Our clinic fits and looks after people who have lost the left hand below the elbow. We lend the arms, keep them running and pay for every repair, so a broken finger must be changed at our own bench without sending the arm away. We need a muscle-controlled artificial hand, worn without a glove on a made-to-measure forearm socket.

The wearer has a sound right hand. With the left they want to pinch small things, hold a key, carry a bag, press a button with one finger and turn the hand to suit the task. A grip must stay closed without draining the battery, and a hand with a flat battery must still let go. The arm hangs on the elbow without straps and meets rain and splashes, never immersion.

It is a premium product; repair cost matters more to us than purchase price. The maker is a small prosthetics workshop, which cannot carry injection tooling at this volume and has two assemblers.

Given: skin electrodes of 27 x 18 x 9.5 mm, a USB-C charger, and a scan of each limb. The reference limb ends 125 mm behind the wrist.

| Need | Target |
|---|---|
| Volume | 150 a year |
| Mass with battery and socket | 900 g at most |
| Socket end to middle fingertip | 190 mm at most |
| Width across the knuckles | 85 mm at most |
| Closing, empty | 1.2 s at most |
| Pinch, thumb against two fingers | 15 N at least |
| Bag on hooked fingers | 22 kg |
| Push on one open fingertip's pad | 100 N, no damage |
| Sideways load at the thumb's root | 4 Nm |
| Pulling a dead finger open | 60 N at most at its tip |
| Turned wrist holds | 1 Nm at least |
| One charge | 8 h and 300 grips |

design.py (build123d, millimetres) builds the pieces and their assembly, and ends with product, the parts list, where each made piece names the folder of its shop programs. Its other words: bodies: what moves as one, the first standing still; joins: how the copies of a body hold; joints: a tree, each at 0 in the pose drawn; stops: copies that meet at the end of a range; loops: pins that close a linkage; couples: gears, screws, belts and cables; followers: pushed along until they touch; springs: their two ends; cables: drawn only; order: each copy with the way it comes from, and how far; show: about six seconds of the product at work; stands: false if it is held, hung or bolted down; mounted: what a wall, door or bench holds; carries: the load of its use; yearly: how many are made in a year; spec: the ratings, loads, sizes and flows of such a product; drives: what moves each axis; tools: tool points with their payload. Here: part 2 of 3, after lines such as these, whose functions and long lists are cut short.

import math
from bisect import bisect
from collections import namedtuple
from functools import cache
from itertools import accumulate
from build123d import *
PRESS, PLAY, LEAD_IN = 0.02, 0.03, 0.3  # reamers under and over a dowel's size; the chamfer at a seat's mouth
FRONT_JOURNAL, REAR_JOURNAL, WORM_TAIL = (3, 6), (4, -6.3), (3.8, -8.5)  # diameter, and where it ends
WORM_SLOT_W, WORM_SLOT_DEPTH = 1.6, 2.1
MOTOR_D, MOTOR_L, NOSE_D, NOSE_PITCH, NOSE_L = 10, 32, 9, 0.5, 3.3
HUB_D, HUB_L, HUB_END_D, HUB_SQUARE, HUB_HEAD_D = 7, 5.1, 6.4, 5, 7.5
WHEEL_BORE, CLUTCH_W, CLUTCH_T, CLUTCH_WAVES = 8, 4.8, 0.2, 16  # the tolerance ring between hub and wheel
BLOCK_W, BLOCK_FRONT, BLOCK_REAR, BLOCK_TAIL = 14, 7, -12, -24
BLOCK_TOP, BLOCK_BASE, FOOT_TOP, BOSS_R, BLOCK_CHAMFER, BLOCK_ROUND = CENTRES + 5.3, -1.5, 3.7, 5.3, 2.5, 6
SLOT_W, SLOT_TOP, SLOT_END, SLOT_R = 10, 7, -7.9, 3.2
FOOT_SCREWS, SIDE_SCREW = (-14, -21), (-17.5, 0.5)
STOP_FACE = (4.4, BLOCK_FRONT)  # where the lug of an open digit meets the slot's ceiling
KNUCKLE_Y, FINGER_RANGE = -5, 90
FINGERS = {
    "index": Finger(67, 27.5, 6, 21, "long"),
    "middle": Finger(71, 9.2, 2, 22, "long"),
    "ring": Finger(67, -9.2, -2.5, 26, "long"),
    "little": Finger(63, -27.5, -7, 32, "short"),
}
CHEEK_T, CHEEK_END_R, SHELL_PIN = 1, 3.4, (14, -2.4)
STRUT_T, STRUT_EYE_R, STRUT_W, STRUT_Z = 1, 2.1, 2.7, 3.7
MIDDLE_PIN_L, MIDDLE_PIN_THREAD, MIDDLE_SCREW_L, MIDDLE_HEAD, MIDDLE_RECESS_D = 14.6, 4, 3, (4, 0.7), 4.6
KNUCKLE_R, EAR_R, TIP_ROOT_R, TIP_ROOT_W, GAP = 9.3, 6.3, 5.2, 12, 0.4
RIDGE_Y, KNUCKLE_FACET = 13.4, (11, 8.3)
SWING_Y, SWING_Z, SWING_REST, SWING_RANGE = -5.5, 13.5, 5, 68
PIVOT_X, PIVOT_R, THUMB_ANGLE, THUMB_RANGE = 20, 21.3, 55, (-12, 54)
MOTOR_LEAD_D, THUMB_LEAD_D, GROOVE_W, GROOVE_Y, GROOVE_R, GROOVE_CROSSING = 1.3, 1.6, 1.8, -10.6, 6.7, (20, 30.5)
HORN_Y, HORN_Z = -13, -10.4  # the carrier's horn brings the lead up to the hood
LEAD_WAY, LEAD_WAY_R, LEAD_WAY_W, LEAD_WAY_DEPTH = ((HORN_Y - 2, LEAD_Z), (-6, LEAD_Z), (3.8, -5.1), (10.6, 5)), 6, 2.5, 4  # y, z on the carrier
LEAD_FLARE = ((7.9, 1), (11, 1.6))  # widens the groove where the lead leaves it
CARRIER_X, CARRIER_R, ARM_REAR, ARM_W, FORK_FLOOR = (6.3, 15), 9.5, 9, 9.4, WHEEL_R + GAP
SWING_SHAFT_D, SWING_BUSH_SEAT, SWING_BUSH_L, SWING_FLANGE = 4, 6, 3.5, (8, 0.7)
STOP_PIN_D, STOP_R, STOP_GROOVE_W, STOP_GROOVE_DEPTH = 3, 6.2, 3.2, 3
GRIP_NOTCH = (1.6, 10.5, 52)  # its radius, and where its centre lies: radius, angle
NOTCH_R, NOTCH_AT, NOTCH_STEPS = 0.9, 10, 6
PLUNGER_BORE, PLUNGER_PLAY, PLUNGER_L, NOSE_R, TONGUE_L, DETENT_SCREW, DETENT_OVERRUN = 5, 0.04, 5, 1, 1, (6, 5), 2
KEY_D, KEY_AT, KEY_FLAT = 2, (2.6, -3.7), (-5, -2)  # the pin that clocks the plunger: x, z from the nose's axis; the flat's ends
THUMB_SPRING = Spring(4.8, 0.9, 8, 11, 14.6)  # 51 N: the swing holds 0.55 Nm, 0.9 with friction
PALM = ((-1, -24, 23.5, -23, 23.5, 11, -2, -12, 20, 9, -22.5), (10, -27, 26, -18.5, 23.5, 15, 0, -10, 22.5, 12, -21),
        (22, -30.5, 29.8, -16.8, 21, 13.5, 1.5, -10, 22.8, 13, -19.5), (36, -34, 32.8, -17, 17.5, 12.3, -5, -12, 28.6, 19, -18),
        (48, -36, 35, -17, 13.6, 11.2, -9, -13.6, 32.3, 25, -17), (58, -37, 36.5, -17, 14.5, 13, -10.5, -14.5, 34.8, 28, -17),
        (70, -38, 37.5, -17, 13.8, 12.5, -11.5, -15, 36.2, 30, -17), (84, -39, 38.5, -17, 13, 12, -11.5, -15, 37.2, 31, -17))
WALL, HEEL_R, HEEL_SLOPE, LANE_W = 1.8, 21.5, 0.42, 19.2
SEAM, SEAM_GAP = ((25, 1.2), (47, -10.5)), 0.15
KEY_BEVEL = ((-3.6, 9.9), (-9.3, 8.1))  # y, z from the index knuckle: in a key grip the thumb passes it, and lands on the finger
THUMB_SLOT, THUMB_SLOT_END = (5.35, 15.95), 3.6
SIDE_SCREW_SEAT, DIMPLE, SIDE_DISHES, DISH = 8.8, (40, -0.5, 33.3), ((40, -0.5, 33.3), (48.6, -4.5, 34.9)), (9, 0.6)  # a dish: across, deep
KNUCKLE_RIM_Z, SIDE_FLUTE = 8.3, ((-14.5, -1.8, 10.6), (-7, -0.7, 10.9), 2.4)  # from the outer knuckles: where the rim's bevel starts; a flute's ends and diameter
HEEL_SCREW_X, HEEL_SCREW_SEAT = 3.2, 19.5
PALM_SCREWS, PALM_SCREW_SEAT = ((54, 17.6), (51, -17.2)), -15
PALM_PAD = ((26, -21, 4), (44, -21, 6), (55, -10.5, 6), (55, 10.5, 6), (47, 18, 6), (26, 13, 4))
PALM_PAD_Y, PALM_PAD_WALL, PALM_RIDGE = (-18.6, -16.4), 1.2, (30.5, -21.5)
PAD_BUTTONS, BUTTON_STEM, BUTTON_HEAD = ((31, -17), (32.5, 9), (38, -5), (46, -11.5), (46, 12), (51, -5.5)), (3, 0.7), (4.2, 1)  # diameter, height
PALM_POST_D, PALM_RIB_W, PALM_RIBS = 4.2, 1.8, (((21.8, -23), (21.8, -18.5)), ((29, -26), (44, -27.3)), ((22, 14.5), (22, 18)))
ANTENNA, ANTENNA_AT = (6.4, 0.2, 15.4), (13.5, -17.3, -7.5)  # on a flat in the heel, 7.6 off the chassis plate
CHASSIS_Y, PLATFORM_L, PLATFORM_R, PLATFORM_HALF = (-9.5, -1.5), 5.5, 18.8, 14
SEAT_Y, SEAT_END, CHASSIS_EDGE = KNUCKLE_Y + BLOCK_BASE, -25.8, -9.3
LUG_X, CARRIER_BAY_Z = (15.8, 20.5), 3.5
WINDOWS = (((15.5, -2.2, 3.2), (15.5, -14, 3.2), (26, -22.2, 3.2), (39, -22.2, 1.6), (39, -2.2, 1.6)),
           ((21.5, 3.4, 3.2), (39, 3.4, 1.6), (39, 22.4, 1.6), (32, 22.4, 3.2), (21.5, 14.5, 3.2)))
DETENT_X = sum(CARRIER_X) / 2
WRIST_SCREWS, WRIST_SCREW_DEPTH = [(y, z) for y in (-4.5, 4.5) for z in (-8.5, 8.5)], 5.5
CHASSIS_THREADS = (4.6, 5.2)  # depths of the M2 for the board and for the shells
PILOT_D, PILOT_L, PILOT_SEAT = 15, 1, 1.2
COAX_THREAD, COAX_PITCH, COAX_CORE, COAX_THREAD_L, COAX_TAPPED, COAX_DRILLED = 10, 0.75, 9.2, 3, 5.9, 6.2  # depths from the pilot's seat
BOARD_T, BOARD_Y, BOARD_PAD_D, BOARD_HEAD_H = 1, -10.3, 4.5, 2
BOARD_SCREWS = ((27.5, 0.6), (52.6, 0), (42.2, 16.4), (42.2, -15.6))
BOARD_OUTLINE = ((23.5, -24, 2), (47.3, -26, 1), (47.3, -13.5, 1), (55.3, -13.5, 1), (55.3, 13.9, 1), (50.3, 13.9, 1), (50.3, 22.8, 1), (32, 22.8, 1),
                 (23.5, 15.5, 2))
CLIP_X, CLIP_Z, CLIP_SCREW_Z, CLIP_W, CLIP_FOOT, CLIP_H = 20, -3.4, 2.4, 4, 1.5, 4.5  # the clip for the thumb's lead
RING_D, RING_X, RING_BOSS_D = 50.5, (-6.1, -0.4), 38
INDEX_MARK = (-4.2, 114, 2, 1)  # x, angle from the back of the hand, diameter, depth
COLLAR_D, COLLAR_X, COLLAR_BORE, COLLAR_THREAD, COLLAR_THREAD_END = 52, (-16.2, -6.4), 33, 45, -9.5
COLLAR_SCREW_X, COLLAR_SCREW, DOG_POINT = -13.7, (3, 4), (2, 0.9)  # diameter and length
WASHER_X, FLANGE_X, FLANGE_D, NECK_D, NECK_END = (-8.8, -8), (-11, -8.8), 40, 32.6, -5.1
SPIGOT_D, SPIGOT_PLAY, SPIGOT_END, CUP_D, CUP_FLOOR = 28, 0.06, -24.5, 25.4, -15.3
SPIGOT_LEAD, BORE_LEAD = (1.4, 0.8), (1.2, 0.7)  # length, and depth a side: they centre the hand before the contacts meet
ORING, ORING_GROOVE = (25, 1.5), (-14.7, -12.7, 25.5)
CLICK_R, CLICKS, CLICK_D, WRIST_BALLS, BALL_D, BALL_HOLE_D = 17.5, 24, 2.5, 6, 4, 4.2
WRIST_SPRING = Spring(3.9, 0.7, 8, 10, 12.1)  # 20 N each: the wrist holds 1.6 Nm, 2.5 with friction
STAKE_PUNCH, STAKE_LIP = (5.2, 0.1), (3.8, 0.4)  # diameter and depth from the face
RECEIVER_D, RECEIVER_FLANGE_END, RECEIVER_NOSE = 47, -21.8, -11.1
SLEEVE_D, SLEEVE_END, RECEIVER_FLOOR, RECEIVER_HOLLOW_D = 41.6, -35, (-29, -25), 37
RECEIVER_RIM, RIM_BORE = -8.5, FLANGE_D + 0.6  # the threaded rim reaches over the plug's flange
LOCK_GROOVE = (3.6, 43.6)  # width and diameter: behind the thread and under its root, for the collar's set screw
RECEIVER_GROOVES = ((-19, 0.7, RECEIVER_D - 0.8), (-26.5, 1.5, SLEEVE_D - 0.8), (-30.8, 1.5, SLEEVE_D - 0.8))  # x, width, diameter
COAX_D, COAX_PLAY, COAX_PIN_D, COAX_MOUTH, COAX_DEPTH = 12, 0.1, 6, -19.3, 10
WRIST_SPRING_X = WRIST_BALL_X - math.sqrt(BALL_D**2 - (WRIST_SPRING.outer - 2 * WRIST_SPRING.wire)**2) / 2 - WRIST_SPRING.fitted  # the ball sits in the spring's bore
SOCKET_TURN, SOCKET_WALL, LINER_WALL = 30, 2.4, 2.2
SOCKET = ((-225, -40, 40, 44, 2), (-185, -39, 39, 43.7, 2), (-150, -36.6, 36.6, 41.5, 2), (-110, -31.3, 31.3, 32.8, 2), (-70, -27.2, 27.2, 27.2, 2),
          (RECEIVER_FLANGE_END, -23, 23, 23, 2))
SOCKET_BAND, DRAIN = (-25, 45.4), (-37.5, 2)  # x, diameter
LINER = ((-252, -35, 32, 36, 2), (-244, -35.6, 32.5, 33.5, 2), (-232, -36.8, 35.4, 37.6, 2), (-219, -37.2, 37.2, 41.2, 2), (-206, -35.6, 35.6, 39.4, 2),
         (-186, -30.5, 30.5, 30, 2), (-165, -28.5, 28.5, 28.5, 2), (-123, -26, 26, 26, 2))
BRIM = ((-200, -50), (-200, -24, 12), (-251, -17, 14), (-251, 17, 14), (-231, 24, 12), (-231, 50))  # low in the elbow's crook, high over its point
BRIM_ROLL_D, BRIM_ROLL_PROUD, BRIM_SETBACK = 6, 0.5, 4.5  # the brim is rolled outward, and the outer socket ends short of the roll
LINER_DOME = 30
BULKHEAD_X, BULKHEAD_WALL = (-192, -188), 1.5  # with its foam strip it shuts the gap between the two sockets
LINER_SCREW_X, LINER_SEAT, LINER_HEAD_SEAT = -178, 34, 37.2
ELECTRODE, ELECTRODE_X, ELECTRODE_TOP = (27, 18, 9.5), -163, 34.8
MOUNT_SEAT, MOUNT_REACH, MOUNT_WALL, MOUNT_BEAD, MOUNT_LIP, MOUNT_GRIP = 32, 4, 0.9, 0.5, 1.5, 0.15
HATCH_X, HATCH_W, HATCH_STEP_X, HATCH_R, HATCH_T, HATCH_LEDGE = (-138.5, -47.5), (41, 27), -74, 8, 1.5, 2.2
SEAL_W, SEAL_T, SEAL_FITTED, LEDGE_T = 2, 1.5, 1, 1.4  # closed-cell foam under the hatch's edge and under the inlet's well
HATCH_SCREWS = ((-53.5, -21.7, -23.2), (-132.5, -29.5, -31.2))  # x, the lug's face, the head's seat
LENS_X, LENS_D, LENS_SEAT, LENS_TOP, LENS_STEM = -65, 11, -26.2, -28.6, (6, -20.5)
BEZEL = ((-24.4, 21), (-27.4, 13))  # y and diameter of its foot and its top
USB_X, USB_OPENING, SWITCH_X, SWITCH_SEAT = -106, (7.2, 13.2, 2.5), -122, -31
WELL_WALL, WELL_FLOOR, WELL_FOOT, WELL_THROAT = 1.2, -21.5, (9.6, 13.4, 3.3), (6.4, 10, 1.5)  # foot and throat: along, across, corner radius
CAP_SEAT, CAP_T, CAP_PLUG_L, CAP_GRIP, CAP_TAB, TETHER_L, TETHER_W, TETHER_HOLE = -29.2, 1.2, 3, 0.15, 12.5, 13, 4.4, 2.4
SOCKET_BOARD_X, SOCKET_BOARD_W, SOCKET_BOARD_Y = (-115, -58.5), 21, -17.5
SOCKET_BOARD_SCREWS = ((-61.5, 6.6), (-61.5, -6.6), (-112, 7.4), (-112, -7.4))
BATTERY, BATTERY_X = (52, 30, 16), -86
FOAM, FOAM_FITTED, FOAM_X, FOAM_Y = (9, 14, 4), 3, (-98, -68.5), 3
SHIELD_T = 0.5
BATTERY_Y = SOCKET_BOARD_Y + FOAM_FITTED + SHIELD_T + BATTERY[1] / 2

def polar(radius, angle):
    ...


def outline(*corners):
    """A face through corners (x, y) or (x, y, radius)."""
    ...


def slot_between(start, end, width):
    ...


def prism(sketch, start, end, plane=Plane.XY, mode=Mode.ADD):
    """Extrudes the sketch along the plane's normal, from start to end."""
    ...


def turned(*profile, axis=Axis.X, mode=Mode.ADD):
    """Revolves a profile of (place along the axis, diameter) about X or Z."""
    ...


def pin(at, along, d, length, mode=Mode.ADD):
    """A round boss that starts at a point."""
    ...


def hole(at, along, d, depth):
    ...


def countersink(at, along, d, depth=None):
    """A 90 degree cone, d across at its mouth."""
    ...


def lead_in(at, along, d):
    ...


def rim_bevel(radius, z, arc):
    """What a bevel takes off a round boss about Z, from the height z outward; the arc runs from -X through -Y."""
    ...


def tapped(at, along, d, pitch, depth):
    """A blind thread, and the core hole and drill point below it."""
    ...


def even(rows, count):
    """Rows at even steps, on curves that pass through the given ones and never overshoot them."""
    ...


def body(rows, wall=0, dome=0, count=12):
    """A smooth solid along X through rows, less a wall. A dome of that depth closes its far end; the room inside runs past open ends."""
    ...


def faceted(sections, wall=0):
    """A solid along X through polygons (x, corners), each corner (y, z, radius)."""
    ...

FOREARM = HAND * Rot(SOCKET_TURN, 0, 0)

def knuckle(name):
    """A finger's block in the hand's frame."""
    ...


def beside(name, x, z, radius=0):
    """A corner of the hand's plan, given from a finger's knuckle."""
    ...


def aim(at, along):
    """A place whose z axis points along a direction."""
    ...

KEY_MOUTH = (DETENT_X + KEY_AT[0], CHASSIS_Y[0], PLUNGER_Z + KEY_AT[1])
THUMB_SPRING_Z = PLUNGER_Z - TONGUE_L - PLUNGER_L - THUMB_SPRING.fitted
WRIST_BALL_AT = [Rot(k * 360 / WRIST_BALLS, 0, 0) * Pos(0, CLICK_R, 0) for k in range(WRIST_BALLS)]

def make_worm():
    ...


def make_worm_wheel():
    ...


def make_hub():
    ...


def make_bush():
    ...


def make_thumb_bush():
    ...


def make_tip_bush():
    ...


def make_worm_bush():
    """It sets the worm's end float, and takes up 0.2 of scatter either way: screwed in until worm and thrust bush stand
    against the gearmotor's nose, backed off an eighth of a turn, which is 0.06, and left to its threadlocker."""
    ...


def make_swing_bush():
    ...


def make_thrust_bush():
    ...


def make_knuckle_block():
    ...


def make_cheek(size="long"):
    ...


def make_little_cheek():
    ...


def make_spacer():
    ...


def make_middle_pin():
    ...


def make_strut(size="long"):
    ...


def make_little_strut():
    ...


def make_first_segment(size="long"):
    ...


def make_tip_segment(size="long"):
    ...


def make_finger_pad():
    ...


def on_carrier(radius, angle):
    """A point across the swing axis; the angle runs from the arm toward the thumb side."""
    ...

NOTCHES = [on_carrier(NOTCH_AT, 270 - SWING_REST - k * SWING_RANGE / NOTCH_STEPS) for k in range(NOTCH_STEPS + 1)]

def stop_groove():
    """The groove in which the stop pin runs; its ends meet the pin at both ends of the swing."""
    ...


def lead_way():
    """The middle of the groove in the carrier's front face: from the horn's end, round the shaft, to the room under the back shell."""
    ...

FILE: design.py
def make_thumb_carrier():
    (rear, front), pivot = CARRIER_X, Vector(PIVOT_X, -PIVOT_R)
    # The arm's heel meets the ceiling of the core's slot when the thumb is open.
    heel, ankle = (pivot + Vector(x, SLOT_TOP).rotate(Axis.Z, 180 - THUMB_ANGLE + THUMB_RANGE[0]) for x in STOP_FACE)
    rise = (heel.X - ARM_REAR) * (ankle.Y - heel.Y) / (heel.X - ankle.X)
    with BuildSketch() as arm:
        add(outline((ARM_REAR, -4), (ARM_REAR, heel.Y + rise, 2), (heel.X, heel.Y), tuple(pivot + polar(BOSS_R, 221))[:2], (PIVOT_X, -PIVOT_R),
                    tuple(pivot + polar(BOSS_R, 72))[:2], (front, -14.2, 1.6), (front, -4)))
        with Locations(pivot):
            Circle(BOSS_R)
    with BuildSketch() as disc:
        Circle(CARRIER_R)
        with Locations(*NOTCHES):
            Circle(NOTCH_R, mode=Mode.SUBTRACT)
        with Locations(on_carrier(*GRIP_NOTCH[1:])):
            Circle(GRIP_NOTCH[0], mode=Mode.SUBTRACT)
    path = lead_way()
    with BuildSketch() as groove:  # the lead is bedded in it with silicone
        SlotArc(path, LEAD_WAY_W)
        add(slot_between(*LEAD_FLARE, LEAD_WAY_W))
    with BuildPart() as carrier:
        prism(disc.sketch, rear, front, Plane.YZ)
        prism(outline((-1, 0), (-1, 0.1 - CARRIER_R), (LEAD_WAY[1][0], HORN_Z, 6), (HORN_Y, HORN_Z, 0.5), (HORN_Y, 0)), ARM_REAR, front, Plane.YZ)
        prism(groove.sketch, front - LEAD_WAY_DEPTH, front, Plane.YZ, Mode.SUBTRACT)
        prism(arm.sketch, -ARM_W / 2, ARM_W / 2)
        with Locations(pivot):
            Box(30, 2 * FORK_FLOOR, HUB_L, mode=Mode.SUBTRACT)
            Box(HUB_SQUARE, HUB_SQUARE, ARM_W, mode=Mode.SUBTRACT)
        hole(pivot, (0, 0, -1), HUB_HEAD_D, ARM_W)
        prism(stop_groove(), rear, rear + STOP_GROOVE_DEPTH, Plane.YZ, Mode.SUBTRACT)
        hole((0, 0, 0), (1, 0, 0), SWING_BUSH_SEAT, front)
        lead_in((rear, 0, 0), (1, 0, 0), SWING_BUSH_SEAT)
        lead_in((front, 0, 0), (-1, 0, 0), SWING_BUSH_SEAT)
    return carrier.part


def make_detent_plunger():
    d, foot = PLUNGER_BORE - PLUNGER_PLAY, -TONGUE_L - PLUNGER_L
    with BuildSketch() as side_view:  # the tongue lies along the notches
        Circle(NOSE_R)
        add(outline((-NOSE_R, 0), (-NOSE_R, -TONGUE_L), (-d, -TONGUE_L), (-d, foot), (d, foot), (d, -TONGUE_L), (NOSE_R, -TONGUE_L), (NOSE_R, 0)))
    with BuildPart() as plunger:
        turned((NOSE_R, 0), (NOSE_R, d), (foot + LEAD_IN, d), (foot, d - 2 * LEAD_IN), (foot, 0), axis=Axis.Z)
        prism(side_view.sketch, -d, d, Plane.YZ, Mode.INTERSECT)
        flat = KEY_AT[0] - KEY_D / 2 - PLAY  # runs on the key pin: the tongue stays within 1.5 degrees of the notches, and the plunger in its bore
        prism(outline((flat, -d), (d, -d), (d, d), (flat, d)), *KEY_FLAT, mode=Mode.SUBTRACT)
    return plunger.part


# ---- Palm

@cache
def palm_skin(wall=0):
    """The faceted palm, drawn in to the wrist by a cone."""
    sections = [(x, [(shoulder, thumb - 0.5, 6), (back, 0.42 * thumb, 14), (back, 0.42 * little, 14), (shoulder, little + 0.5, 6), (heel / 2, little, 6),
                     (heel, little - heel / 2, 6), (palm, edge, 4), (bevel_y, bevel_z, 3), (crease, thumb, 2.4)])
                for x, little, thumb, palm, back, shoulder, crease, bevel_y, bevel_z, edge, heel in even(PALM, 14)]
    start, radius = (-0.5, HEEL_R - wall - 0.3) if wall else (0, HEEL_R)
    return faceted(sections, wall) & Solid.make_cone(radius, radius + 100 * HEEL_SLOPE, 100, Plane.YZ.offset(start))


def lanes(side_view, facet=None):
    """One strip for each finger, ending at its knuckle in this side view; a facet through that point takes off both corners of each knuckle."""
    strips = []
    for name in FINGERS:
        with BuildPart() as strip:
            prism(side_view, -30 if name == "little" else -LANE_W / 2, 30 if name == "index" else LANE_W / 2)
            for side in (1, -1) if facet else ():
                hole((*facet[:2], side * facet[2]), (0.62, 0.62, side * 0.48), 24, 10)
        strips.append(knuckle(name) * strip.part)
    return strips[0] + strips[1:]


def behind(x):
    return lanes(outline((-90, -30), (x, -30), (x, 40), (-90, 40)))


def make_back_shell():
    (seam_x, seam_y), (seam_end, seam_low) = SEAM
    low, ridge, dish_r = seam_low - KNUCKLE_Y, RIDGE_Y, DISH[0] ** 2 / DISH[1] / 8 + DISH[1] / 2
    with BuildSketch() as side_view:
        add(outline((-90, low), (0, low), (0, 0), (KNUCKLE_R, 0), (KNUCKLE_R, ridge, 2), (KNUCKLE_R - 7, ridge + 7), (-90, 40)))
        Circle(KNUCKLE_R)
    half, top, front = BLOCK_W / 2 + 0.3, BLOCK_TOP + 0.3, BLOCK_FRONT + 0.3
    with BuildPart() as housing:  # room for a knuckle block and its studs, open toward the palm
        prism(outline((-14, -12), (12, -12), (12, -2), (front, -2), (front, top - BLOCK_CHAMFER - 0.2), (front - BLOCK_CHAMFER - 0.2, top), (-14, top)), -9, 9)
        prism(outline((-12, -half), (top, -half, BLOCK_ROUND), (top, half, BLOCK_ROUND), (-12, half)), -14, 12, Plane.YZ, Mode.INTERSECT)
        prism(outline((0, -12), (12, -12), (12, SLOT_TOP + 0.3), (0, SLOT_TOP + 0.3)), -SLOT_W / 2 - 0.3, SLOT_W / 2 + 0.3)
        prism(outline((3.6, -12), (6.6, -12), (6.6, 4), (3.6, 4)), -half - 0.7, half + 0.7)
        prism(outline((BLOCK_TAIL - 0.3, -12), (0, -12), (0, BLOCK_BASE), (BLOCK_TAIL - 0.3, BLOCK_BASE)), -BLOCK_W / 2 - 0.1, BLOCK_W / 2 + 0.1)
    with BuildPart() as bevel:
        prism(outline(*KEY_BEVEL, (KEY_BEVEL[1][0] - 1, 8), (KEY_BEVEL[1][0] - 1, 13), (KEY_BEVEL[0][0] + 3, 13)), -KNUCKLE_R, KNUCKLE_R + 1, Plane.YZ)
    flute_start, flute_run, flute_d = SIDE_FLUTE[0], Vector(SIDE_FLUTE[1]) - Vector(SIDE_FLUTE[0]), SIDE_FLUTE[2]
    with BuildPart() as flute:
        turned((0, 0), (0, flute_d, 1), (flute_run.length, flute_d, 1), (flute_run.length, 0), axis=Axis.Z)
    with BuildPart() as room:
        add(palm_skin(WALL))
        add(behind(CHASSIS_EDGE + 0.4), mode=Mode.INTERSECT)
        hole((HEEL_SCREW_X, PLATFORM_HALF, 0), (0, 1, 0), 6, 12)
        for name, side in (("index", 1), ("little", -1)):
            add(knuckle(name) * Solid.make_cylinder(3.5, 8, Plane(origin=(*SIDE_SCREW, side * BLOCK_W / 2), z_dir=(0, 0, side))), mode=Mode.SUBTRACT)
    with BuildPart() as shell:
        add(palm_skin())
        add(lanes(side_view.sketch, (KNUCKLE_R, *KNUCKLE_FACET)), mode=Mode.INTERSECT)
        prism(outline((-2, seam_y), (seam_x, seam_y), (seam_end, seam_low), (seam_end, -14), (-2, -14)), -45, 45, mode=Mode.SUBTRACT)
        add(room.part, mode=Mode.SUBTRACT)
        for name in FINGERS:
            add(knuckle(name) * housing.part, mode=Mode.SUBTRACT)
        add(knuckle("index") * bevel.part, mode=Mode.SUBTRACT)
        hole((THUMB_SLOT[0], SWING_Y, SWING_Z), (1, 0, 0), 2 * (CARRIER_R + GAP), THUMB_SLOT[1] - THUMB_SLOT[0])
        for name, side in (("index", 1), ("little", -1)):
            seat = knuckle(name) * aim((*SIDE_SCREW, side * SIDE_SCREW_SEAT), (0, 0, side))
            add(seat * Solid.make_cylinder(2.8, 5), mode=Mode.SUBTRACT)
            add(seat * Pos(0, 0, -3) * Solid.make_cylinder(1.4, 5), mode=Mode.SUBTRACT)
            rim = rim_bevel(KNUCKLE_R, side * KNUCKLE_RIM_Z, 120).rotate(Axis.Z, 60)
            add(knuckle(name) * (rim + Solid.extrude(rim.faces().filter_by(Plane.XZ).sort_by(Axis.X)[-1], (0, ridge, 0))), mode=Mode.SUBTRACT)
        add(knuckle("index") * aim(flute_start, flute_run) * flute.part, mode=Mode.SUBTRACT)
        with Locations(Vector(DIMPLE) + Vector(-0.8, 0, 4.3)):
            Sphere(5, mode=Mode.SUBTRACT)
        with Locations(*[Vector(at) + Vector(-0.18, 0, 0.98) * (dish_r - DISH[1]) for at in SIDE_DISHES]):  # their rims meet in an S
            Sphere(dish_r, mode=Mode.SUBTRACT)
        hole((HEEL_SCREW_X, 0, 0), (0, 1, 0), 2.4, 30)
        hole((HEEL_SCREW_X, HEEL_SCREW_SEAT, 0), (0, 1, 0), 4.2, 10)
    return shell.part


def make_palm_shell():
    (seam_x, seam_y), (seam_end, seam_low) = SEAM
    seam = [(x, y - SEAM_GAP) for x, y in ((-2, seam_y), (seam_x, seam_y), (seam_end, seam_low), (90, seam_low))]
    face, floor, (slot_rear, slot_front) = -KNUCKLE_R - 0.2, PALM_PAD_Y[1], THUMB_SLOT
    with BuildSketch() as ribs:
        add([slot_between(*ends, PALM_RIB_W) for ends in PALM_RIBS])
    with BuildSketch() as antenna_flat:
        with Locations(ANTENNA_AT[::2]):
            RectangleRounded(ANTENNA[0] + 1, ANTENNA[2] + 1, 1)
    with BuildPart() as room:
        add(palm_skin(WALL))
        add(behind(face - WALL), mode=Mode.INTERSECT)
        hole((HEEL_SCREW_X, -PLATFORM_HALF, 0), (0, -1, 0), 6, 12)
        for x, z in PALM_SCREWS:
            hole((x, CHASSIS_Y[0], z), (0, -1, 0), 6.2, 12)
        prism(offset(outline(*PALM_PAD), WALL, mode=Mode.PRIVATE), -floor - PALM_PAD_WALL, 30, Plane.XZ, Mode.SUBTRACT)
        for x, z in BOARD_SCREWS:
            hole((x, BOARD_Y - BOARD_T - BOARD_HEAD_H, z), (0, -1, 0), PALM_POST_D, 12)
        prism(ribs.sketch, -CHASSIS_Y[0], 30, Plane.XZ, Mode.SUBTRACT)
        prism(antenna_flat.sketch, -ANTENNA_AT[1], 30, Plane.XZ, Mode.SUBTRACT)
        prism(antenna_flat.sketch, 0, -ANTENNA_AT[1], Plane.XZ)
    with BuildPart() as shell:
        add(palm_skin())
        add(behind(face), mode=Mode.INTERSECT)
        prism(outline(*seam, (90, -30), (-2, -30)), -45, 45, mode=Mode.INTERSECT)
        add(room.part, mode=Mode.SUBTRACT)
        for x, z in PALM_SCREWS:
            pin((x, CHASSIS_Y[0], z), (0, -1, 0), 5, 2)
            hole((x, 0, z), (0, -1, 0), 2.4, 30)
            hole((x, PALM_SCREW_SEAT, z), (0, -1, 0), 4.2, 10)
        hole((HEEL_SCREW_X, 0, 0), (0, -1, 0), 2.4, 30)
        hole((HEEL_SCREW_X, -HEEL_SCREW_SEAT, 0), (0, -1, 0), 4.2, 10)
        prism(outline((slot_rear, THUMB_SLOT_END, 1.5), (slot_front, THUMB_SLOT_END, 1.5), (slot_front, 40), (slot_rear, 40)), -5, 30, Plane.XZ, Mode.SUBTRACT)
        prism(offset(outline(*PALM_PAD), 0.1, mode=Mode.PRIVATE), -floor, 30, Plane.XZ, Mode.SUBTRACT)
        for x, z in PAD_BUTTONS:
            hole((x, floor, z), (0, 1, 0), BUTTON_STEM[0], 2)
            hole((x, floor + BUTTON_STEM[1], z), (0, 1, 0), BUTTON_HEAD[0] + 0.2, 2)
    return shell.part


def make_palm_pad():
    (face, back), (ridge_x, ridge_y), (stem_d, stem_l), (head_d, head_l) = PALM_PAD_Y, PALM_RIDGE, BUTTON_STEM, BUTTON_HEAD
    rear, front = PALM_PAD[0][0], PALM_PAD[2][0]
    with BuildPart() as button:
        turned((0, 0), (0, stem_d), (stem_l, stem_d), (stem_l, head_d), (stem_l + head_l, stem_d - 0.4), (stem_l + head_l, 0), axis=Axis.Z)
    with BuildPart() as pad:  # its ridge keeps a handle from rolling toward the wrist
        prism(outline(*PALM_PAD), -back, -ridge_y + 1, Plane.XZ)
        prism(outline((rear - 1, back), (rear - 1, face + 1), (ridge_x, ridge_y - 0.7, 2.5), (ridge_x + 6, face, 6), (front - 2, face, 3), (front + 1, face + 1.4),
                      (front + 1, back)), -30, 30, mode=Mode.INTERSECT)
        for x, z in PAD_BUTTONS:
            add(aim((x, back, z), (0, 1, 0)) * button.part)
    return pad.part


def chassis_plan():
    edge, half = CHASSIS_EDGE, BLOCK_W / 2
    return outline((1, -10), (PLATFORM_L, -10), (PLATFORM_L, -PLATFORM_R), (14, -PLATFORM_R, 5), (28, -27, 5), beside("little", -25, 2.2 - half),
                   beside("little", edge, 0.5 - half, 1), beside("little", edge, 10.6, 1.6), beside("ring", edge, -7, 1), beside("ring", edge, 10.6, 1.6),
                   beside("middle", edge, -7, 1), beside("middle", edge, 7, 1), beside("index", edge, -10.6, 1.6), beside("index", edge, half - 0.5, 1),
                   beside("index", -25, half - 2.2), (32, 24.4, 5), (LUG_X[1] + 1, 18.6, 3), (LUG_X[0], 18.6, 1), (LUG_X[0], CARRIER_BAY_Z, 1.6),
                   (PLATFORM_L, CARRIER_BAY_Z, 1.6), (PLATFORM_L, 10), (1, 10))


def make_chassis():
    low, top = CHASSIS_Y
    with BuildSketch() as platform:
        Circle(PLATFORM_R)
        Rectangle(2 * PLATFORM_HALF, 2 * PLATFORM_R, mode=Mode.INTERSECT)
    with BuildPart() as chassis:
        prism(chassis_plan(), -top, -low, Plane.XZ)
        prism(platform.sketch, 0, PLATFORM_L, Plane.YZ)
        for window in WINDOWS:
            prism(outline(*window), -top, -low, Plane.XZ, Mode.SUBTRACT)
        for name in FINGERS:
            half = BLOCK_W / 2 + 0.1
            little, thumb = (-15 if name == "little" else -half), (15 if name == "index" else half)
            seat = outline(beside(name, SEAT_END, little, 1.6), beside(name, 0, little), beside(name, 0, thumb), beside(name, SEAT_END, thumb, 1.6))
            prism(seat, -top, -SEAT_Y, Plane.XZ, Mode.SUBTRACT)
            for x in FOOT_SCREWS:
                at_x, at_z, _ = beside(name, x, 0)
                hole((at_x, low, at_z), (0, 1, 0), 2.7, top - low)
                countersink((at_x, low, at_z), (0, 1, 0), 5.6)
        for x, z in BOARD_SCREWS:
            pin((x, BOARD_Y, z), (0, 1, 0), BOARD_PAD_D, low - BOARD_Y)
            tapped((x, BOARD_Y, z), (0, 1, 0), 2, 0.4, CHASSIS_THREADS[0])
        for x, z in PALM_SCREWS:
            tapped((x, low, z), (0, 1, 0), 2, 0.4, CHASSIS_THREADS[1])
        for side in (1, -1):
            tapped((HEEL_SCREW_X, side * PLATFORM_HALF, 0), (0, -side, 0), 2, 0.4, CHASSIS_THREADS[1])
        for y, z in WRIST_SCREWS:
            tapped((0, y, z), (1, 0, 0), 3, 0.5, WRIST_SCREW_DEPTH)
        hole((0, 0, 0), (1, 0, 0), PILOT_D, PILOT_SEAT)
        hole((PILOT_SEAT, 0, 0), (1, 0, 0), COAX_THREAD, COAX_TAPPED)
        hole((PILOT_SEAT, 0, 0), (1, 0, 0), COAX_CORE, COAX_DRILLED)
        hole((0, SWING_Y, SWING_Z), (1, 0, 0), SWING_SHAFT_D - PRESS, LUG_X[1] + 3)
        hole((0, SWING_Y + STOP_R, SWING_Z), (1, 0, 0), STOP_PIN_D - PRESS, PLATFORM_L)
        for y, z, d in ((0, 0, PILOT_D), (SWING_Y, SWING_Z, SWING_SHAFT_D), (SWING_Y + STOP_R, SWING_Z, STOP_PIN_D)):
            lead_in((0, y, z), (1, 0, 0), d)
        hole((DETENT_X, SWING_Y, CARRIER_BAY_Z), (0, 0, -1), PLUNGER_BORE, 30)
        hole((DETENT_X, SWING_Y, THUMB_SPRING_Z + DETENT_OVERRUN), (0, 0, -1), DETENT_SCREW[0], 20)
        hole(KEY_MOUTH, (0, 1, 0), KEY_D - PRESS, top - low)
        lead_in(KEY_MOUTH, (0, 1, 0), KEY_D)
        tapped((CLIP_X, top, CLIP_SCREW_Z), (0, -1, 0), 2, 0.4, CHASSIS_THREADS[0])
    return chassis.part


def make_lead_clip():
    """The lead snaps in along z, between two jaws that grip its jacket; a lip on the window's edge keeps the clip from turning."""
    half, screw, edge = CLIP_W / 2, CLIP_SCREW_Z - CLIP_Z, WINDOWS[0][0][1] - CLIP_Z
    with BuildPart() as clip:
        prism(outline((-half, 2), (half, 2), (half, screw + 2.2, 1.5), (-half, screw + 2.2, 1.5)), -CLIP_FOOT, 0, Plane.XZ)
        prism(outline((-half, -1.6, 0.6), (half, -1.6, 0.6), (half, screw - 2.2), (-half, screw - 2.2)), -CLIP_H, 0, Plane.XZ)
        prism(outline((1, 0), (half, 0), (half, edge - 0.1), (1, edge - 0.1)), 0, 1.2, Plane.XZ)
        hole((0, 0, 0), (0, 1, 0), THUMB_LEAD_D - 0.1, CLIP_H)
        prism(outline((-1, -1.7), (1, -1.7), (0.55, -1), (0.55, 2.6, 0.5), (-0.55, 2.6, 0.5), (-0.55, -1)), -CLIP_H, 0, Plane.XZ, Mode.SUBTRACT)
        hole((0, 0, screw), (0, 1, 0), 2.4, CLIP_FOOT)
    return clip.part


def make_control_board():
    with BuildPart() as board:
        prism(outline(*BOARD_OUTLINE), 0, BOARD_T)
        with Locations(*BOARD_SCREWS):
            Hole(1.1)
    return board.part


# ---- Wrist

def ring_profile():
    (rear, front), bore = RING_X, COAX_D + 2 * COAX_PLAY
    return [(PILOT_L, bore), (PILOT_L, PILOT_D - 0.6), (PILOT_L - 0.3, PILOT_D - 0.05), (0, PILOT_D - 0.05), (0, RING_BOSS_D), (front, RING_BOSS_D + 0.8),
            (front, RING_D, 1.5), (rear, RING_D, 0.6), (rear, NECK_D + 0.05), (NECK_END, NECK_D + 0.05), (NECK_END, bore)]


def make_wrist_ring():
    x, angle, d, depth = INDEX_MARK
    outward = Vector(0, 1, 0).rotate(Axis.X, angle)
    with BuildPart() as ring:
        turned(*ring_profile())
        for y, z in WRIST_SCREWS:
            hole((0, y, z), (-1, 0, 0), 3.4, 10)
        hole(Vector(x, 0, 0) + outward * (RING_D / 2 - depth), outward, d, 2 * depth)
        add(Solid.make_cone(d / 2, 0, 0.3 * d, Plane(origin=Vector(x, 0, 0) + outward * (RING_D / 2 - depth), z_dir=-outward)), mode=Mode.SUBTRACT)
    return ring.part


def make_wrist_plug():
    (rear, front), (groove_rear, groove_front, groove_d), spigot = FLANGE_X, ORING_GROOVE, SPIGOT_D - SPIGOT_PLAY
    bore, (lead_l, lead) = COAX_D + COAX_PLAY, SPIGOT_LEAD
    with BuildPart() as plug:
        turned((NECK_END, bore), (NECK_END, NECK_D - 0.6), (NECK_END - 0.3, NECK_D), (front, NECK_D), (front, FLANGE_D), (rear, FLANGE_D), (rear, spigot),
               (groove_front, spigot), (groove_front, groove_d), (groove_rear, groove_d), (groove_rear, spigot), (SPIGOT_END + lead_l, spigot),
               (SPIGOT_END, spigot - 2 * lead), (SPIGOT_END, CUP_D), (CUP_FLOOR, CUP_D), (CUP_FLOOR, bore))
        for y, z in WRIST_SCREWS:
            hole((0, y, z), (-1, 0, 0), 3.4, -CUP_FLOOR)
        with BuildSketch(Plane.YZ.offset(rear)):
            with PolarLocations(CLICK_R, CLICKS):
                Circle(CLICK_D / 2)
        extrude(amount=front - rear, mode=Mode.SUBTRACT)
    return plug.part

def make_wrist_collar():
    (rear, front), lip = COLLAR_X, WASHER_X[1]
    with BuildPart() as collar:  # finely knurled; M45 x 1, with a relief behind its lip
        turned((front, COLLAR_BORE), (front, COLLAR_D - 1), (front - 0.5, COLLAR_D), (rear + 0.5, COLLAR_D), (rear, COLLAR_D - 1), (rear, COLLAR_THREAD),
               (COLLAR_THREAD_END, COLLAR_THREAD), (COLLAR_THREAD_END, COLLAR_THREAD + 0.4), (lip, COLLAR_THREAD + 0.4), (lip, COLLAR_BORE))
        hole((COLLAR_SCREW_X, 0, 0), (0, 0, -1), COLLAR_SCREW[0], COLLAR_D)  # M3: the set screw bears in the receiver's groove, and keeps the wrist from undoing the collar
    return collar.part


def make_thrust_washer():
    with BuildPart() as washer:
        Cylinder(FLANGE_D / 2, WASHER_X[1] - WASHER_X[0], align=(Align.CENTER, Align.CENTER, Align.MIN))
        Hole(COLLAR_BORE / 2)
    return washer.part


def make_wrist_receiver(staked=True):
    nose, seat, back, (floor_rear, floor_front) = RECEIVER_NOSE, COLLAR_X[0], RECEIVER_FLANGE_END, RECEIVER_FLOOR
    rim, (groove_w, groove_d) = RECEIVER_RIM, LOCK_GROOVE
    with BuildPart() as receiver:  # the bright ring at the socket's end; two grooves key the bond
        turned((nose, SPIGOT_D + 2 * BORE_LEAD[1]), (nose, RIM_BORE), (rim, RIM_BORE), (rim, COLLAR_THREAD - 1.4), (rim - 0.7, COLLAR_THREAD), (seat + groove_w, COLLAR_THREAD),
               (seat + groove_w, groove_d), (seat, groove_d), (seat, RECEIVER_D), (back, RECEIVER_D), (back, SLEEVE_D), (SLEEVE_END + 0.6, SLEEVE_D),
               (SLEEVE_END, SLEEVE_D - 1.2), (SLEEVE_END, RECEIVER_HOLLOW_D), (floor_rear, RECEIVER_HOLLOW_D), (floor_rear, COAX_THREAD), (floor_front, COAX_THREAD),
               (floor_front, SPIGOT_D), (nose - BORE_LEAD[0], SPIGOT_D))
        for x, width, d in RECEIVER_GROOVES:
            turned((x - width / 2, d), (x + width / 2, d), (x + width / 2, d + 2), (x - width / 2, d + 2), mode=Mode.SUBTRACT)
        for place in WRIST_BALL_AT:
            hole(place.position + Vector(WRIST_SPRING_X, 0, 0), (1, 0, 0), BALL_HOLE_D, nose - WRIST_SPRING_X - staked * STAKE_LIP[1])
            for d, depth in (STAKE_PUNCH, STAKE_LIP) if staked else ():  # a ring punch closes the mouth, so that the ball stays when the hand is off
                hole(place.position + Vector(nose, 0, 0), (-1, 0, 0), d, depth)
    return receiver.part


def coil(sizes):
    with BuildPart() as spring:
        Cylinder(sizes.outer / 2, sizes.fitted, align=(Align.CENTER, Align.CENTER, Align.MIN))
        Hole(sizes.outer / 2 - sizes.wire)
    return spring.part


def make_detent_spring():
    return coil(WRIST_SPRING)


def make_thumb_spring():
    return coil(THUMB_SPRING)


# ---- Socket

def plan(x0, x1, width, radius):
    """A rounded rectangle along the socket's axis."""
    return outline((x0, -width / 2, radius), (x1, -width / 2, radius), (x1, width / 2, radius), (x0, width / 2, radius))


def hatch_outline(grown):
    """Wide enough behind for the board to pass with its plugs and leads on."""
    (rear, front), (wide, narrow) = HATCH_X, (width / 2 for width in HATCH_W)
    half = [(rear, wide), (HATCH_STEP_X, wide), (HATCH_STEP_X + wide - narrow, narrow), (front, narrow)]
    rim = outline(*[(x, side * z, HATCH_R) for side in (1, -1) for x, z in half[::side]]).outer_wire()
    return Face(rim.offset_2d(grown) if grown else rim)


@cache
def hatch_blank(grown, depth):
    """The hatch's outline, grown all round, from a depth under the socket's skin outward."""
    with BuildPart() as blank:
        prism(hatch_outline(grown), 10, 45, Plane.XZ)
        add(body(SOCKET, depth), mode=Mode.SUBTRACT)
    return blank.part


def round_inlet(length, width, radius, by=0):
    """A rounded rectangle about the charging inlet, grown all round."""
    return plan(USB_X - length / 2 - by, USB_X + length / 2 + by, width + 2 * by, radius + by)


@cache
def cap_plan(by):
    """The inlet's cap with its tether and its tab, grown all round."""
    with BuildSketch() as cap:
        add(round_inlet(*USB_OPENING, WELL_WALL + by))
        add(plan(USB_X, USB_X + TETHER_L + TETHER_W / 2 + by, TETHER_W + 2 * by, 2 + by))
        with Locations((USB_X, CAP_TAB / 2)):
            RectangleRounded(TETHER_W + 2 * by, CAP_TAB + 2 * by, 2 + by)
    return cap.sketch


def beyond_brim():
    return outline(*BRIM, (-270, BRIM[-1][1]), (-270, BRIM[0][1]))


def brim_roll():
    """A round bead all along the brim, which buries the wall's edge and rolls away from the skin."""
    skin = body(LINER, LINER_WALL, LINER_DOME, 30).faces().sort_by(Axis.Z)[-1]
    trimmed = skin - Solid.extrude(Pos(0, 0, -50) * beyond_brim(), (0, 0, 100))
    brim = Wire([edge for edge in trimmed.edges() if edge.center().Z > 1 and edge.center().X < LINER_SCREW_X])
    radius, steps, lengths = BRIM_ROLL_D / 2, 19, 6
    centres = [at + skin.normal_at(at) * (radius - BRIM_ROLL_PROUD) for at in brim.positions([k / steps for k in range(steps + 1)])]
    path = Edge.make_spline(centres, [(0, 0, 1), (0, 0, -1)], scale=False)
    across = Face(Wire.make_circle(radius, Plane(centres[0], (-1, 0, 0), (0, 0, 1))))
    half = Solid.sweep(across, Wire([path.trim(k / lengths, (k + 1) / lengths) for k in range(lengths)]))
    return half + half.mirror(Plane.XY)


def socket_slice(depth, rear, front):
    """What lies deeper than this under the outer socket's skin, between two places along the arm."""
    return body(SOCKET, depth) & Solid.make_cylinder(50, front - rear, Plane.YZ.offset(rear))


def round_electrode(by):
    """The electrode's plan, grown all round."""
    length, width, _ = ELECTRODE
    return plan(-length / 2 - by, length / 2 + by, width + 2 * by, 3 + by)


def make_outer_socket():
    """Made to measure: length, girth and brim are one wearer's."""
    (length, depth, width), wall, (band_x, band_d) = BATTERY, 1.6, SOCKET_BAND
    rear, front, floor = BATTERY_X - length / 2 - FOAM_FITTED, BATTERY_X + length / 2 + FOAM_FITTED, BATTERY_Y + depth / 2 + FOAM_FITTED
    inside = width + 2 * FOAM_FITTED
    with BuildSketch() as opening:
        add(hatch_outline(-HATCH_LEDGE))
        add(plan(HATCH_SCREWS[1][0] + 3.2, HATCH_SCREWS[0][0] - 3.2, HATCH_W[0], 0), mode=Mode.INTERSECT)
    with BuildPart() as cradle:  # for the battery and its foam pads; open under its floor
        prism(plan(rear - wall, front + wall, inside + 2 * wall, 2 + wall), -40, 8, Plane.XZ)
        prism(plan(rear - 5, front + 5, width, 0), -40, -floor - wall, Plane.XZ, Mode.SUBTRACT)
    with BuildPart() as room:
        add(body(SOCKET, SOCKET_WALL))
        hole((0, 0, 0), (-1, 0, 0), 60, -SLEEVE_END)
        add(cradle.part, mode=Mode.SUBTRACT)
        add(hatch_blank(LEDGE_T, HATCH_T + SEAL_FITTED + LEDGE_T), mode=Mode.SUBTRACT)
        for (x, face, _), way in zip(HATCH_SCREWS, (1, -1)):
            prism(plan(min(x - 3 * way, x + 7 * way), max(x - 3 * way, x + 7 * way), 7, 2), -face - 5.5, 45, Plane.XZ, Mode.SUBTRACT)
        for side in (1, -1):
            hole((LINER_SCREW_X, side * LINER_SEAT, 0), (0, side, 0), 10, 10)
    with BuildPart() as socket:
        add(body(SOCKET))
        add(room.part, mode=Mode.SUBTRACT)
        hole((0, 0, 0), (-1, 0, 0), SLEEVE_D + 0.2, 0.5 - SLEEVE_END)
        prism(plan(rear, front, inside, 2), -floor, 10, Plane.XZ, Mode.SUBTRACT)
        add(hatch_blank(0.2, HATCH_T + SEAL_FITTED), mode=Mode.SUBTRACT)
        prism(opening.sketch, 10, 45, Plane.XZ, Mode.SUBTRACT)
        for x, face, _ in HATCH_SCREWS:
            hole((x, face, 0), (0, -1, 0), 7.4, 10)
            hole((x, face, 0), (0, 1, 0), 1.7, 7)
        for side in (1, -1):
            hole((LINER_SCREW_X, 0, 0), (0, side, 0), 3.4, 45)
            hole((LINER_SCREW_X, side * LINER_HEAD_SEAT, 0), (0, side, 0), 6.4, 10)
        prism(Face(beyond_brim().outer_wire().offset_2d(BRIM_SETBACK)), -50, 50, mode=Mode.SUBTRACT)
        turned((0, band_d), (band_x, band_d), (band_x - 1, band_d + 2), (0, band_d + 2), mode=Mode.SUBTRACT)
        hole((DRAIN[0], 0, 0), (0, 0, -1), DRAIN[1], 30)
    return socket.part


def make_inner_socket():
    lip = MOUNT_SEAT - MOUNT_WALL
    with BuildPart() as boss:  # the electrode's mount snaps over its lip
        prism(round_electrode(MOUNT_REACH), 0, MOUNT_SEAT)
        prism(round_electrode(MOUNT_REACH + MOUNT_BEAD), lip, MOUNT_SEAT)
    with BuildPart() as window:
        prism(round_electrode(0.6), 0, MOUNT_SEAT)
        prism(round_electrode(MOUNT_REACH - 1), MOUNT_SEAT - 1.5, MOUNT_SEAT)
    with BuildPart() as bulkhead:
        add(socket_slice(SOCKET_WALL + SEAL_FITTED, *BULKHEAD_X))
        add(socket_slice(SOCKET_WALL + SEAL_FITTED + BULKHEAD_WALL, BULKHEAD_X[0] + BULKHEAD_WALL, LINER_SCREW_X), mode=Mode.SUBTRACT)
    sides = [Rot(turn, 0, 0) * Pos(ELECTRODE_X, 0) for turn in (0, 180)]
    with BuildPart() as liner:  # printed from a scan of the limb; a clinic may form it from soft sheet instead
        add(body(LINER, dome=LINER_DOME, count=30))
        for side in (1, -1):
            pin((LINER_SCREW_X, 0, 0), (0, side, 0), 9, LINER_SEAT)
        add([place * boss.part for place in sides])
        add(bulkhead.part)
        add(body(LINER, LINER_WALL, LINER_DOME, 30), mode=Mode.SUBTRACT)
        add([place * window.part for place in sides], mode=Mode.SUBTRACT)
        for side in (1, -1):
            hole((LINER_SCREW_X, side * LINER_SEAT, 0), (0, -side, 0), 4, 5.2)
        prism(beyond_brim(), -50, 50, mode=Mode.SUBTRACT)
        add(brim_roll())
    return liner.part


def electrode_mount_halves():
    """The mount's outside, and the room in it; z = 0 is the boss's face."""
    wall, top, skirt = MOUNT_WALL, ELECTRODE_TOP - MOUNT_SEAT, MOUNT_REACH + MOUNT_BEAD
    with BuildPart() as outside:
        prism(round_electrode(skirt + wall), -2 * wall, wall)
        prism(round_electrode(wall), wall, top + wall)
    with BuildPart() as room:
        prism(round_electrode(MOUNT_REACH), -2 * wall, -wall)
        prism(round_electrode(skirt), -wall, 0)
        prism(round_electrode(-MOUNT_GRIP), 0, top)
        prism(round_electrode(-MOUNT_LIP), top, top + wall)
    return outside.part, room.part


def make_electrode_mount():
    outside, room = electrode_mount_halves()
    with BuildPart() as mount:  # stretched round the electrode: its web springs the contacts onto the skin, and keeps sweat from the battery
        add(outside)
        add(room, mode=Mode.SUBTRACT)
    return mount.part


def make_hatch():
    board, ((foot, foot_d), (top, top_d)) = SOCKET_BOARD_Y - BOARD_T, BEZEL
    with BuildPart() as blank:
        add(hatch_blank(0, HATCH_T))
        prism(round_inlet(*WELL_FOOT), SEAL_FITTED - board, 45, Plane.XZ)  # the well stands on its gasket, and shuts the inlet off from the battery bay
        prism(round_inlet(*USB_OPENING, WELL_WALL), -WELL_FLOOR - WELL_WALL, 45, Plane.XZ)
        prism(cap_plan(WELL_WALL), -CAP_SEAT - HATCH_T, 45, Plane.XZ)
        for x, face, _ in HATCH_SCREWS:
            pin((x, face, 0), (0, -1, 0), 7, 15)
        for x, z in SOCKET_BOARD_SCREWS:
            pin((x, board, z), (0, -1, 0), 4.8, 20)
        pin((LENS_X, LENS_SEAT + 2.5, 0), (0, -1, 0), LENS_D + 1.6, 10)
        pin((SWITCH_X, SWITCH_SEAT + 2, 0), (0, -1, 0), 12.6, 10)
    with BuildPart() as hatch:
        add(body(SOCKET))
        add(Solid.make_cone(foot_d / 2, top_d / 2, foot - top, Plane(origin=(LENS_X, foot, 0), z_dir=(0, -1, 0))))
        add(blank.part, mode=Mode.INTERSECT)
        for x, _, seat in HATCH_SCREWS:
            hole((x, 0, 0), (0, -1, 0), 2.4, 45)
            hole((x, seat, 0), (0, -1, 0), 4.6, 10)
        for x, z in SOCKET_BOARD_SCREWS:
            hole((x, board, z), (0, -1, 0), 1.7, 5.9)
        for x, seat, stem, head in ((LENS_X, LENS_SEAT, LENS_STEM[0], LENS_D), (SWITCH_X, SWITCH_SEAT, 8, 10)):
            hole((x, 0, 0), (0, -1, 0), stem + 0.2, 45)
            hole((x, seat, 0), (0, -1, 0), head + 0.2, 10)
        prism(round_inlet(*USB_OPENING), -WELL_FLOOR, 45, Plane.XZ, Mode.SUBTRACT)  # takes a USB-C plug's grip, 12.35 x 6.5 at most
        prism(round_inlet(*WELL_THROAT), 0, 45, Plane.XZ, Mode.SUBTRACT)
        prism(cap_plan(0.2), -CAP_SEAT, 45, Plane.XZ, Mode.SUBTRACT)
        hole((USB_X + TETHER_L, 0, 0), (0, -1, 0), TETHER_HOLE, 45)
    return hatch.part


def make_inlet_gasket():
    with BuildPart() as gasket:  # self-adhesive, drawn as cut: the board squeezes it by a third
        prism(round_inlet(*WELL_FOOT), 0, SEAL_T)
        prism(round_inlet(*WELL_THROAT), 0, SEAL_T, mode=Mode.SUBTRACT)
    return gasket.part


def make_inlet_cap():
    stem = TETHER_HOLE + CAP_GRIP
    with BuildPart() as button:
        turned((0, 0), (0, stem), (-HATCH_T, stem), (-HATCH_T, stem + 1), (-HATCH_T - 1.5, stem - 1), (-HATCH_T - 1.5, 0), axis=Axis.Z)
    with BuildPart() as cap:  # its hollow plug seals the well; while the arm charges it hangs on its tether
        prism(cap_plan(0), 0, CAP_T)
        prism(round_inlet(*USB_OPENING, CAP_GRIP), -CAP_PLUG_L, 0)
        chamfer(cap.faces().sort_by(Axis.Z)[0].edges(), 0.5)
        prism(round_inlet(*USB_OPENING, CAP_GRIP - CAP_T), -CAP_PLUG_L, 0, mode=Mode.SUBTRACT)
        add(Pos(USB_X + TETHER_L, 0) * button.part)
    return cap.part


def make_status_lens():
    height, stem_d, stem_l = LENS_SEAT - LENS_TOP, LENS_STEM[0], LENS_STEM[1] - LENS_SEAT
    with BuildPart() as lens:
        turned((height, 0), (height, LENS_D, 1), (0, LENS_D), (0, stem_d), (0.3 - stem_l, stem_d), (-stem_l, stem_d - 0.6), (-stem_l, 0), axis=Axis.Z)
    return lens.part


def make_socket_board():
    with BuildPart() as board:
        prism(plan(*SOCKET_BOARD_X, SOCKET_BOARD_W, 1.5), 0, BOARD_T)
        with Locations(*SOCKET_BOARD_SCREWS):
            Hole(1.2)
    return board.part


def make_battery_pad():
    with BuildPart() as pad:
        prism(plan(-FOAM[0] / 2, FOAM[0] / 2, FOAM[1], 2), 0, FOAM[2])  # drawn as cut: board and pocket squeeze it to FOAM_FITTED
    return pad.part


def make_battery_shield():
    length, _, width = BATTERY
    with BuildPart() as shield:  # keeps the board's screws and plugs off the cells' pouches
        prism(plan(-length / 2, length / 2, width, 2.5), 0, SHIELD_T)
    return shield.part


# ---- Bought parts

def make_gearmotor():
    with BuildPart() as case:  # the end of its nose backs the thrust bush
        turned((-MOTOR_L, 0), (-MOTOR_L, MOTOR_D - 0.6), (3 - MOTOR_L, MOTOR_D - 0.6), (3 - MOTOR_L, MOTOR_D), (-12.3, MOTOR_D), (-12.3, MOTOR_D - 0.4),
               (-12, MOTOR_D - 0.4), (-12, MOTOR_D), (0, MOTOR_D), (0, NOSE_D), (NOSE_L, NOSE_D), (NOSE_L, 3.06), (-3, 3.06), (-3, 0), axis=Axis.Z)
    return case.part


def make_gearmotor_shaft():
    tang = WORM_TAIL[1] - BLOCK_REAR - 0.1
    with BuildPart() as shaft:
        pin((0, 0, -2.95), (0, 0, 1), 3, tang + WORM_SLOT_DEPTH + 2.95)
        with Locations(*[(0, side * (3 + WORM_SLOT_W - PLAY) / 2, tang + 2) for side in (1, -1)]):
            Box(4, 3, 4, mode=Mode.SUBTRACT)
    return shaft.part


def make_clutch_ring():
    outer, crest, wave = (WHEEL_BORE + PRESS) / 2, (HUB_D - PRESS) / 2, 0.6
    with BuildPart() as ring:  # its waves are drawn as the hub squeezes them
        with BuildSketch():
            Circle(outer)
            Circle(outer - CLUTCH_T, mode=Mode.SUBTRACT)
            with PolarLocations(crest + wave, CLUTCH_WAVES):
                Circle(wave)
            Circle(outer, mode=Mode.INTERSECT)
        extrude(amount=CLUTCH_W / 2, both=True)
    return ring.part


def make_coaxial_socket():
    bore, floor, end = COAX_PIN_D + 0.06, COAX_MOUTH + COAX_DEPTH + 0.8, PILOT_SEAT + COAX_THREAD_L
    with BuildPart() as socket:
        turned((end, 0), (end, COAX_THREAD), (PILOT_SEAT, COAX_THREAD), (PILOT_SEAT, COAX_D), (COAX_MOUTH + 0.8, COAX_D), (COAX_MOUTH, COAX_D - 1.6),
               (COAX_MOUTH, bore + 1), (COAX_MOUTH + 0.5, bore), (floor, bore), (floor, 0))
        with Locations(*[(COAX_MOUTH, side * (COAX_D / 2 + 0.5), 0) for side in (1, -1)]):  # flats for a spanner
            Box(7, 2, COAX_D, mode=Mode.SUBTRACT)
    return socket.part


def make_coaxial_plug():
    (rear, front), tip, shoulder = RECEIVER_FLOOR, COAX_MOUTH + COAX_DEPTH, COAX_MOUTH - 0.7
    with BuildPart() as plug:
        turned((tip, 0), (tip, COAX_PIN_D, 1), (shoulder, COAX_PIN_D), (shoulder, COAX_D), (front, COAX_D), (front, COAX_THREAD), (rear, COAX_THREAD), (rear, 0))
    return plug.part


def make_antenna():
    with BuildPart() as antenna:
        Box(*ANTENNA, align=(Align.CENTER, Align.MIN, Align.CENTER))
    return antenna.part


def make_hatch_seal():
    with BuildPart() as seal:  # drawn as it is stuck on the ledge: the hatch squeezes it by a third
        prism(hatch_outline(0) - hatch_outline(-SEAL_W), 10, 45, Plane.XZ)
        add(body(SOCKET, HATCH_T + SEAL_FITTED - SEAL_T), mode=Mode.INTERSECT)
        add(body(SOCKET, HATCH_T + SEAL_FITTED), mode=Mode.SUBTRACT)
    return seal.part


def make_socket_seal():
    with BuildPart() as seal:  # drawn as it is stuck round the bulkhead: the outer socket's taper squeezes it by a third
        add(socket_slice(SOCKET_WALL + SEAL_FITTED - SEAL_T, *BULKHEAD_X))
        add(body(SOCKET, SOCKET_WALL + SEAL_FITTED), mode=Mode.SUBTRACT)
    return seal.part


def make_battery():
    length, depth, width = BATTERY
    with BuildPart() as pack:
        prism(plan(-length / 2, length / 2, width, 2.5), -depth / 2, depth / 2, Plane.XZ)
    return pack.part


def make_electrode():
    height = ELECTRODE[2]
    with BuildPart() as electrode:
        prism(round_electrode(0), -height, 0)
        with Locations(*[(x, 0, -height) for x in (-9, 0, 9)]):  # the three contacts on the skin
            Box(4, 12, 0.8)
    return electrode.part


def make_power_switch():
    with BuildPart() as switch:
        turned((2.6, 0), (2.6, 6, 0.6), (1.4, 6), (1.4, 10, 0.5), (0, 10), (0, 8), (-7, 8), (-7, 6.5), (-11, 6.5), (-11, 0), axis=Axis.Z)
    return switch.part


def make_switch_nut():
    with BuildPart() as nut:
        with BuildSketch():
            RegularPolygon(5, 6, major_radius=False)
        extrude(amount=2)
        Hole(4)
    return nut.part


def make_oring():
    with BuildPart() as ring:
        Torus(sum(ORING) / 2, ORING[1] / 2)
    return ring.part


def make_ball():
    with BuildPart() as ball:
        Sphere(BALL_D / 2)
    return ball.part


def heat_set_insert(d, length):
    with BuildPart() as insert:
        turned((0, d), (0, d + 1), (-length, d + 1), (-length, d), axis=Axis.Z)
    return insert.part


def dowel(d, length):
    with BuildPart() as part:
        turned((0, 0), (0, 0.8 * d), (0.1 * d, d), (length - 0.1 * d, d), (length, 0.8 * d), (length, 0), axis=Axis.Z)
    return part.part


def screw(d, length, head, key, tip=None):
    """head: its profile from the shank up to its top; key: the hexagon socket across flats; tip: the length of a tapping screw's point."""
    top = head[-1][0]
    end = [(-length, 0), (-length, 0.2 * d), (tip - length, d)] if tip else [(-length, 0), (-length, 0.76 * d), (0.12 * d - length, d)]
    with BuildPart() as part:
        turned(*end, *head, (top, 0), axis=Axis.Z)
        with BuildSketch(Plane.XY.offset(top)):
            RegularPolygon(key / 2, 6, major_radius=False)
        extrude(amount=-0.42 * d, mode=Mode.SUBTRACT)
    return part.part


def cap_screw(d, length):
    head, key = {2: (3.8, 1.5), 3: (5.5, 2.5)}[d]
    return screw(d, length, [(0, d), (0, head), (0.9 * d, head), (d, head - 0.2 * d)], key)


def countersunk_screw(d, length):
    return screw(d, length, [(-0.62 * d, d), (0, 2.24 * d)], {2: 1.3, 2.5: 1.5}[d])


def button_screw(d, length):
    head, high, key = {2.5: (4.7, 1.4, 1.5), 3: (5.7, 1.65, 2)}[d]
    return screw(d, length, [(0, d), (0, head), (0.15 * high, head), (0.4 * high, 0.91 * head), (0.75 * high, 0.7 * head), (high, 0.44 * head)], key)


def make_middle_screw():
    d, high = MIDDLE_HEAD
    return screw(2, MIDDLE_SCREW_L, [(0, 2), (0, d), (high - 0.2, d), (high, d - 0.6)], 1.3)


def make_collar_screw():
    (d, length), (point_d, point_l) = COLLAR_SCREW, DOG_POINT
    with BuildPart() as part:
        add(screw(d, length - point_l, [(0, d)], 1.5))
        pin((0, 0, -length), (0, 0, 1), point_d, point_l)
    return part.part


def tapping_screw(length):
    return screw(2.2, length, [(0, 2.2), (0, 4.2), (1.06, 4.2), (1.83, 2.8)], 1.5, tip=1.76)


if __name__ == "__main__":
    LONG = [name for name, finger in FINGERS.items() if finger.size == "long"]
    SIDES = (1, -1)
    UP, DOWN, FORWARD, BACKWARD = (0, 1, 0), (0, -1, 0), (1, 0, 0), (-1, 0, 0)
    block, worm, wheel, clutch, hub = make_knuckle_block(), make_worm(), make_worm_wheel(), make_clutch_ring(), make_hub()
    knuckle_bush, thumb_bush, tip_bush, swing_bush = make_bush(), make_thumb_bush(), make_tip_bush(), make_swing_bush()
    motor, shaft, worm_bush, thrust_bush = make_gearmotor(), make_gearmotor_shaft(), make_worm_bush(), make_thrust_bush()
    cheek, little_cheek, spacer, strut, little_strut = make_cheek(), make_little_cheek(), make_spacer(), make_strut(), make_little_strut()
    first, tip, pad, middle_pin, middle_screw = make_first_segment(), make_tip_segment(), make_finger_pad(), make_middle_pin(), make_middle_screw()
    ball, spring, electrode, mount, foam = make_ball(), make_detent_spring(), make_electrode(), make_electrode_mount(), make_battery_pad()
    knuckle_pin, shell_pin, strut_pin, stud, insert = dowel(3, BLOCK_W), dowel(2, 14), dowel(2, 12), dowel(2, 4), heat_set_insert(3, 4)
    block_screw, side_screw, liner_screw = countersunk_screw(2.5, 8), button_screw(2.5, 8), button_screw(3, 8)
    shell_screw, board_screw, wrist_screw, hatch_screw = cap_screw(2, 10), cap_screw(2, 5), cap_screw(3, 20), tapping_screw(6.5)
    cheek_z, strut_z = (HUB_L / 2, -HUB_L / 2 - CHEEK_T), (STRUT_Z, -STRUT_Z - STRUT_T)
    bush_at = [aim((0, 0, side * BLOCK_W / 2), (0, 0, -side)) for side in SIDES]
    electrode_at = [FOREARM * Rot(turn, 0, 0) * Pos(ELECTRODE_X, 0) for turn in (0, 180)]

    assembly = Compound(children=[
        FOREARM * make_outer_socket(),  # Outer socket-1
        FOREARM * make_inner_socket(),  # Inner socket-1
        FOREARM * make_socket_seal(),  # Socket seal-1
        *[FOREARM * aim((LINER_SCREW_X, side * LINER_SEAT, 0), (0, side, 0)) * insert for side in SIDES],  # Insert
        *[FOREARM * aim((LINER_SCREW_X, side * LINER_HEAD_SEAT, 0), (0, side, 0)) * liner_screw for side in SIDES],  # Liner screw
        *[place * Pos(0, 0, ELECTRODE_TOP) * electrode for place in electrode_at],  # Electrode
        *[place * Pos(0, 0, MOUNT_SEAT) * mount for place in electrode_at],  # Electrode mount
        FOREARM * Pos(BATTERY_X, BATTERY_Y, 0) * make_battery(),  # Battery-1
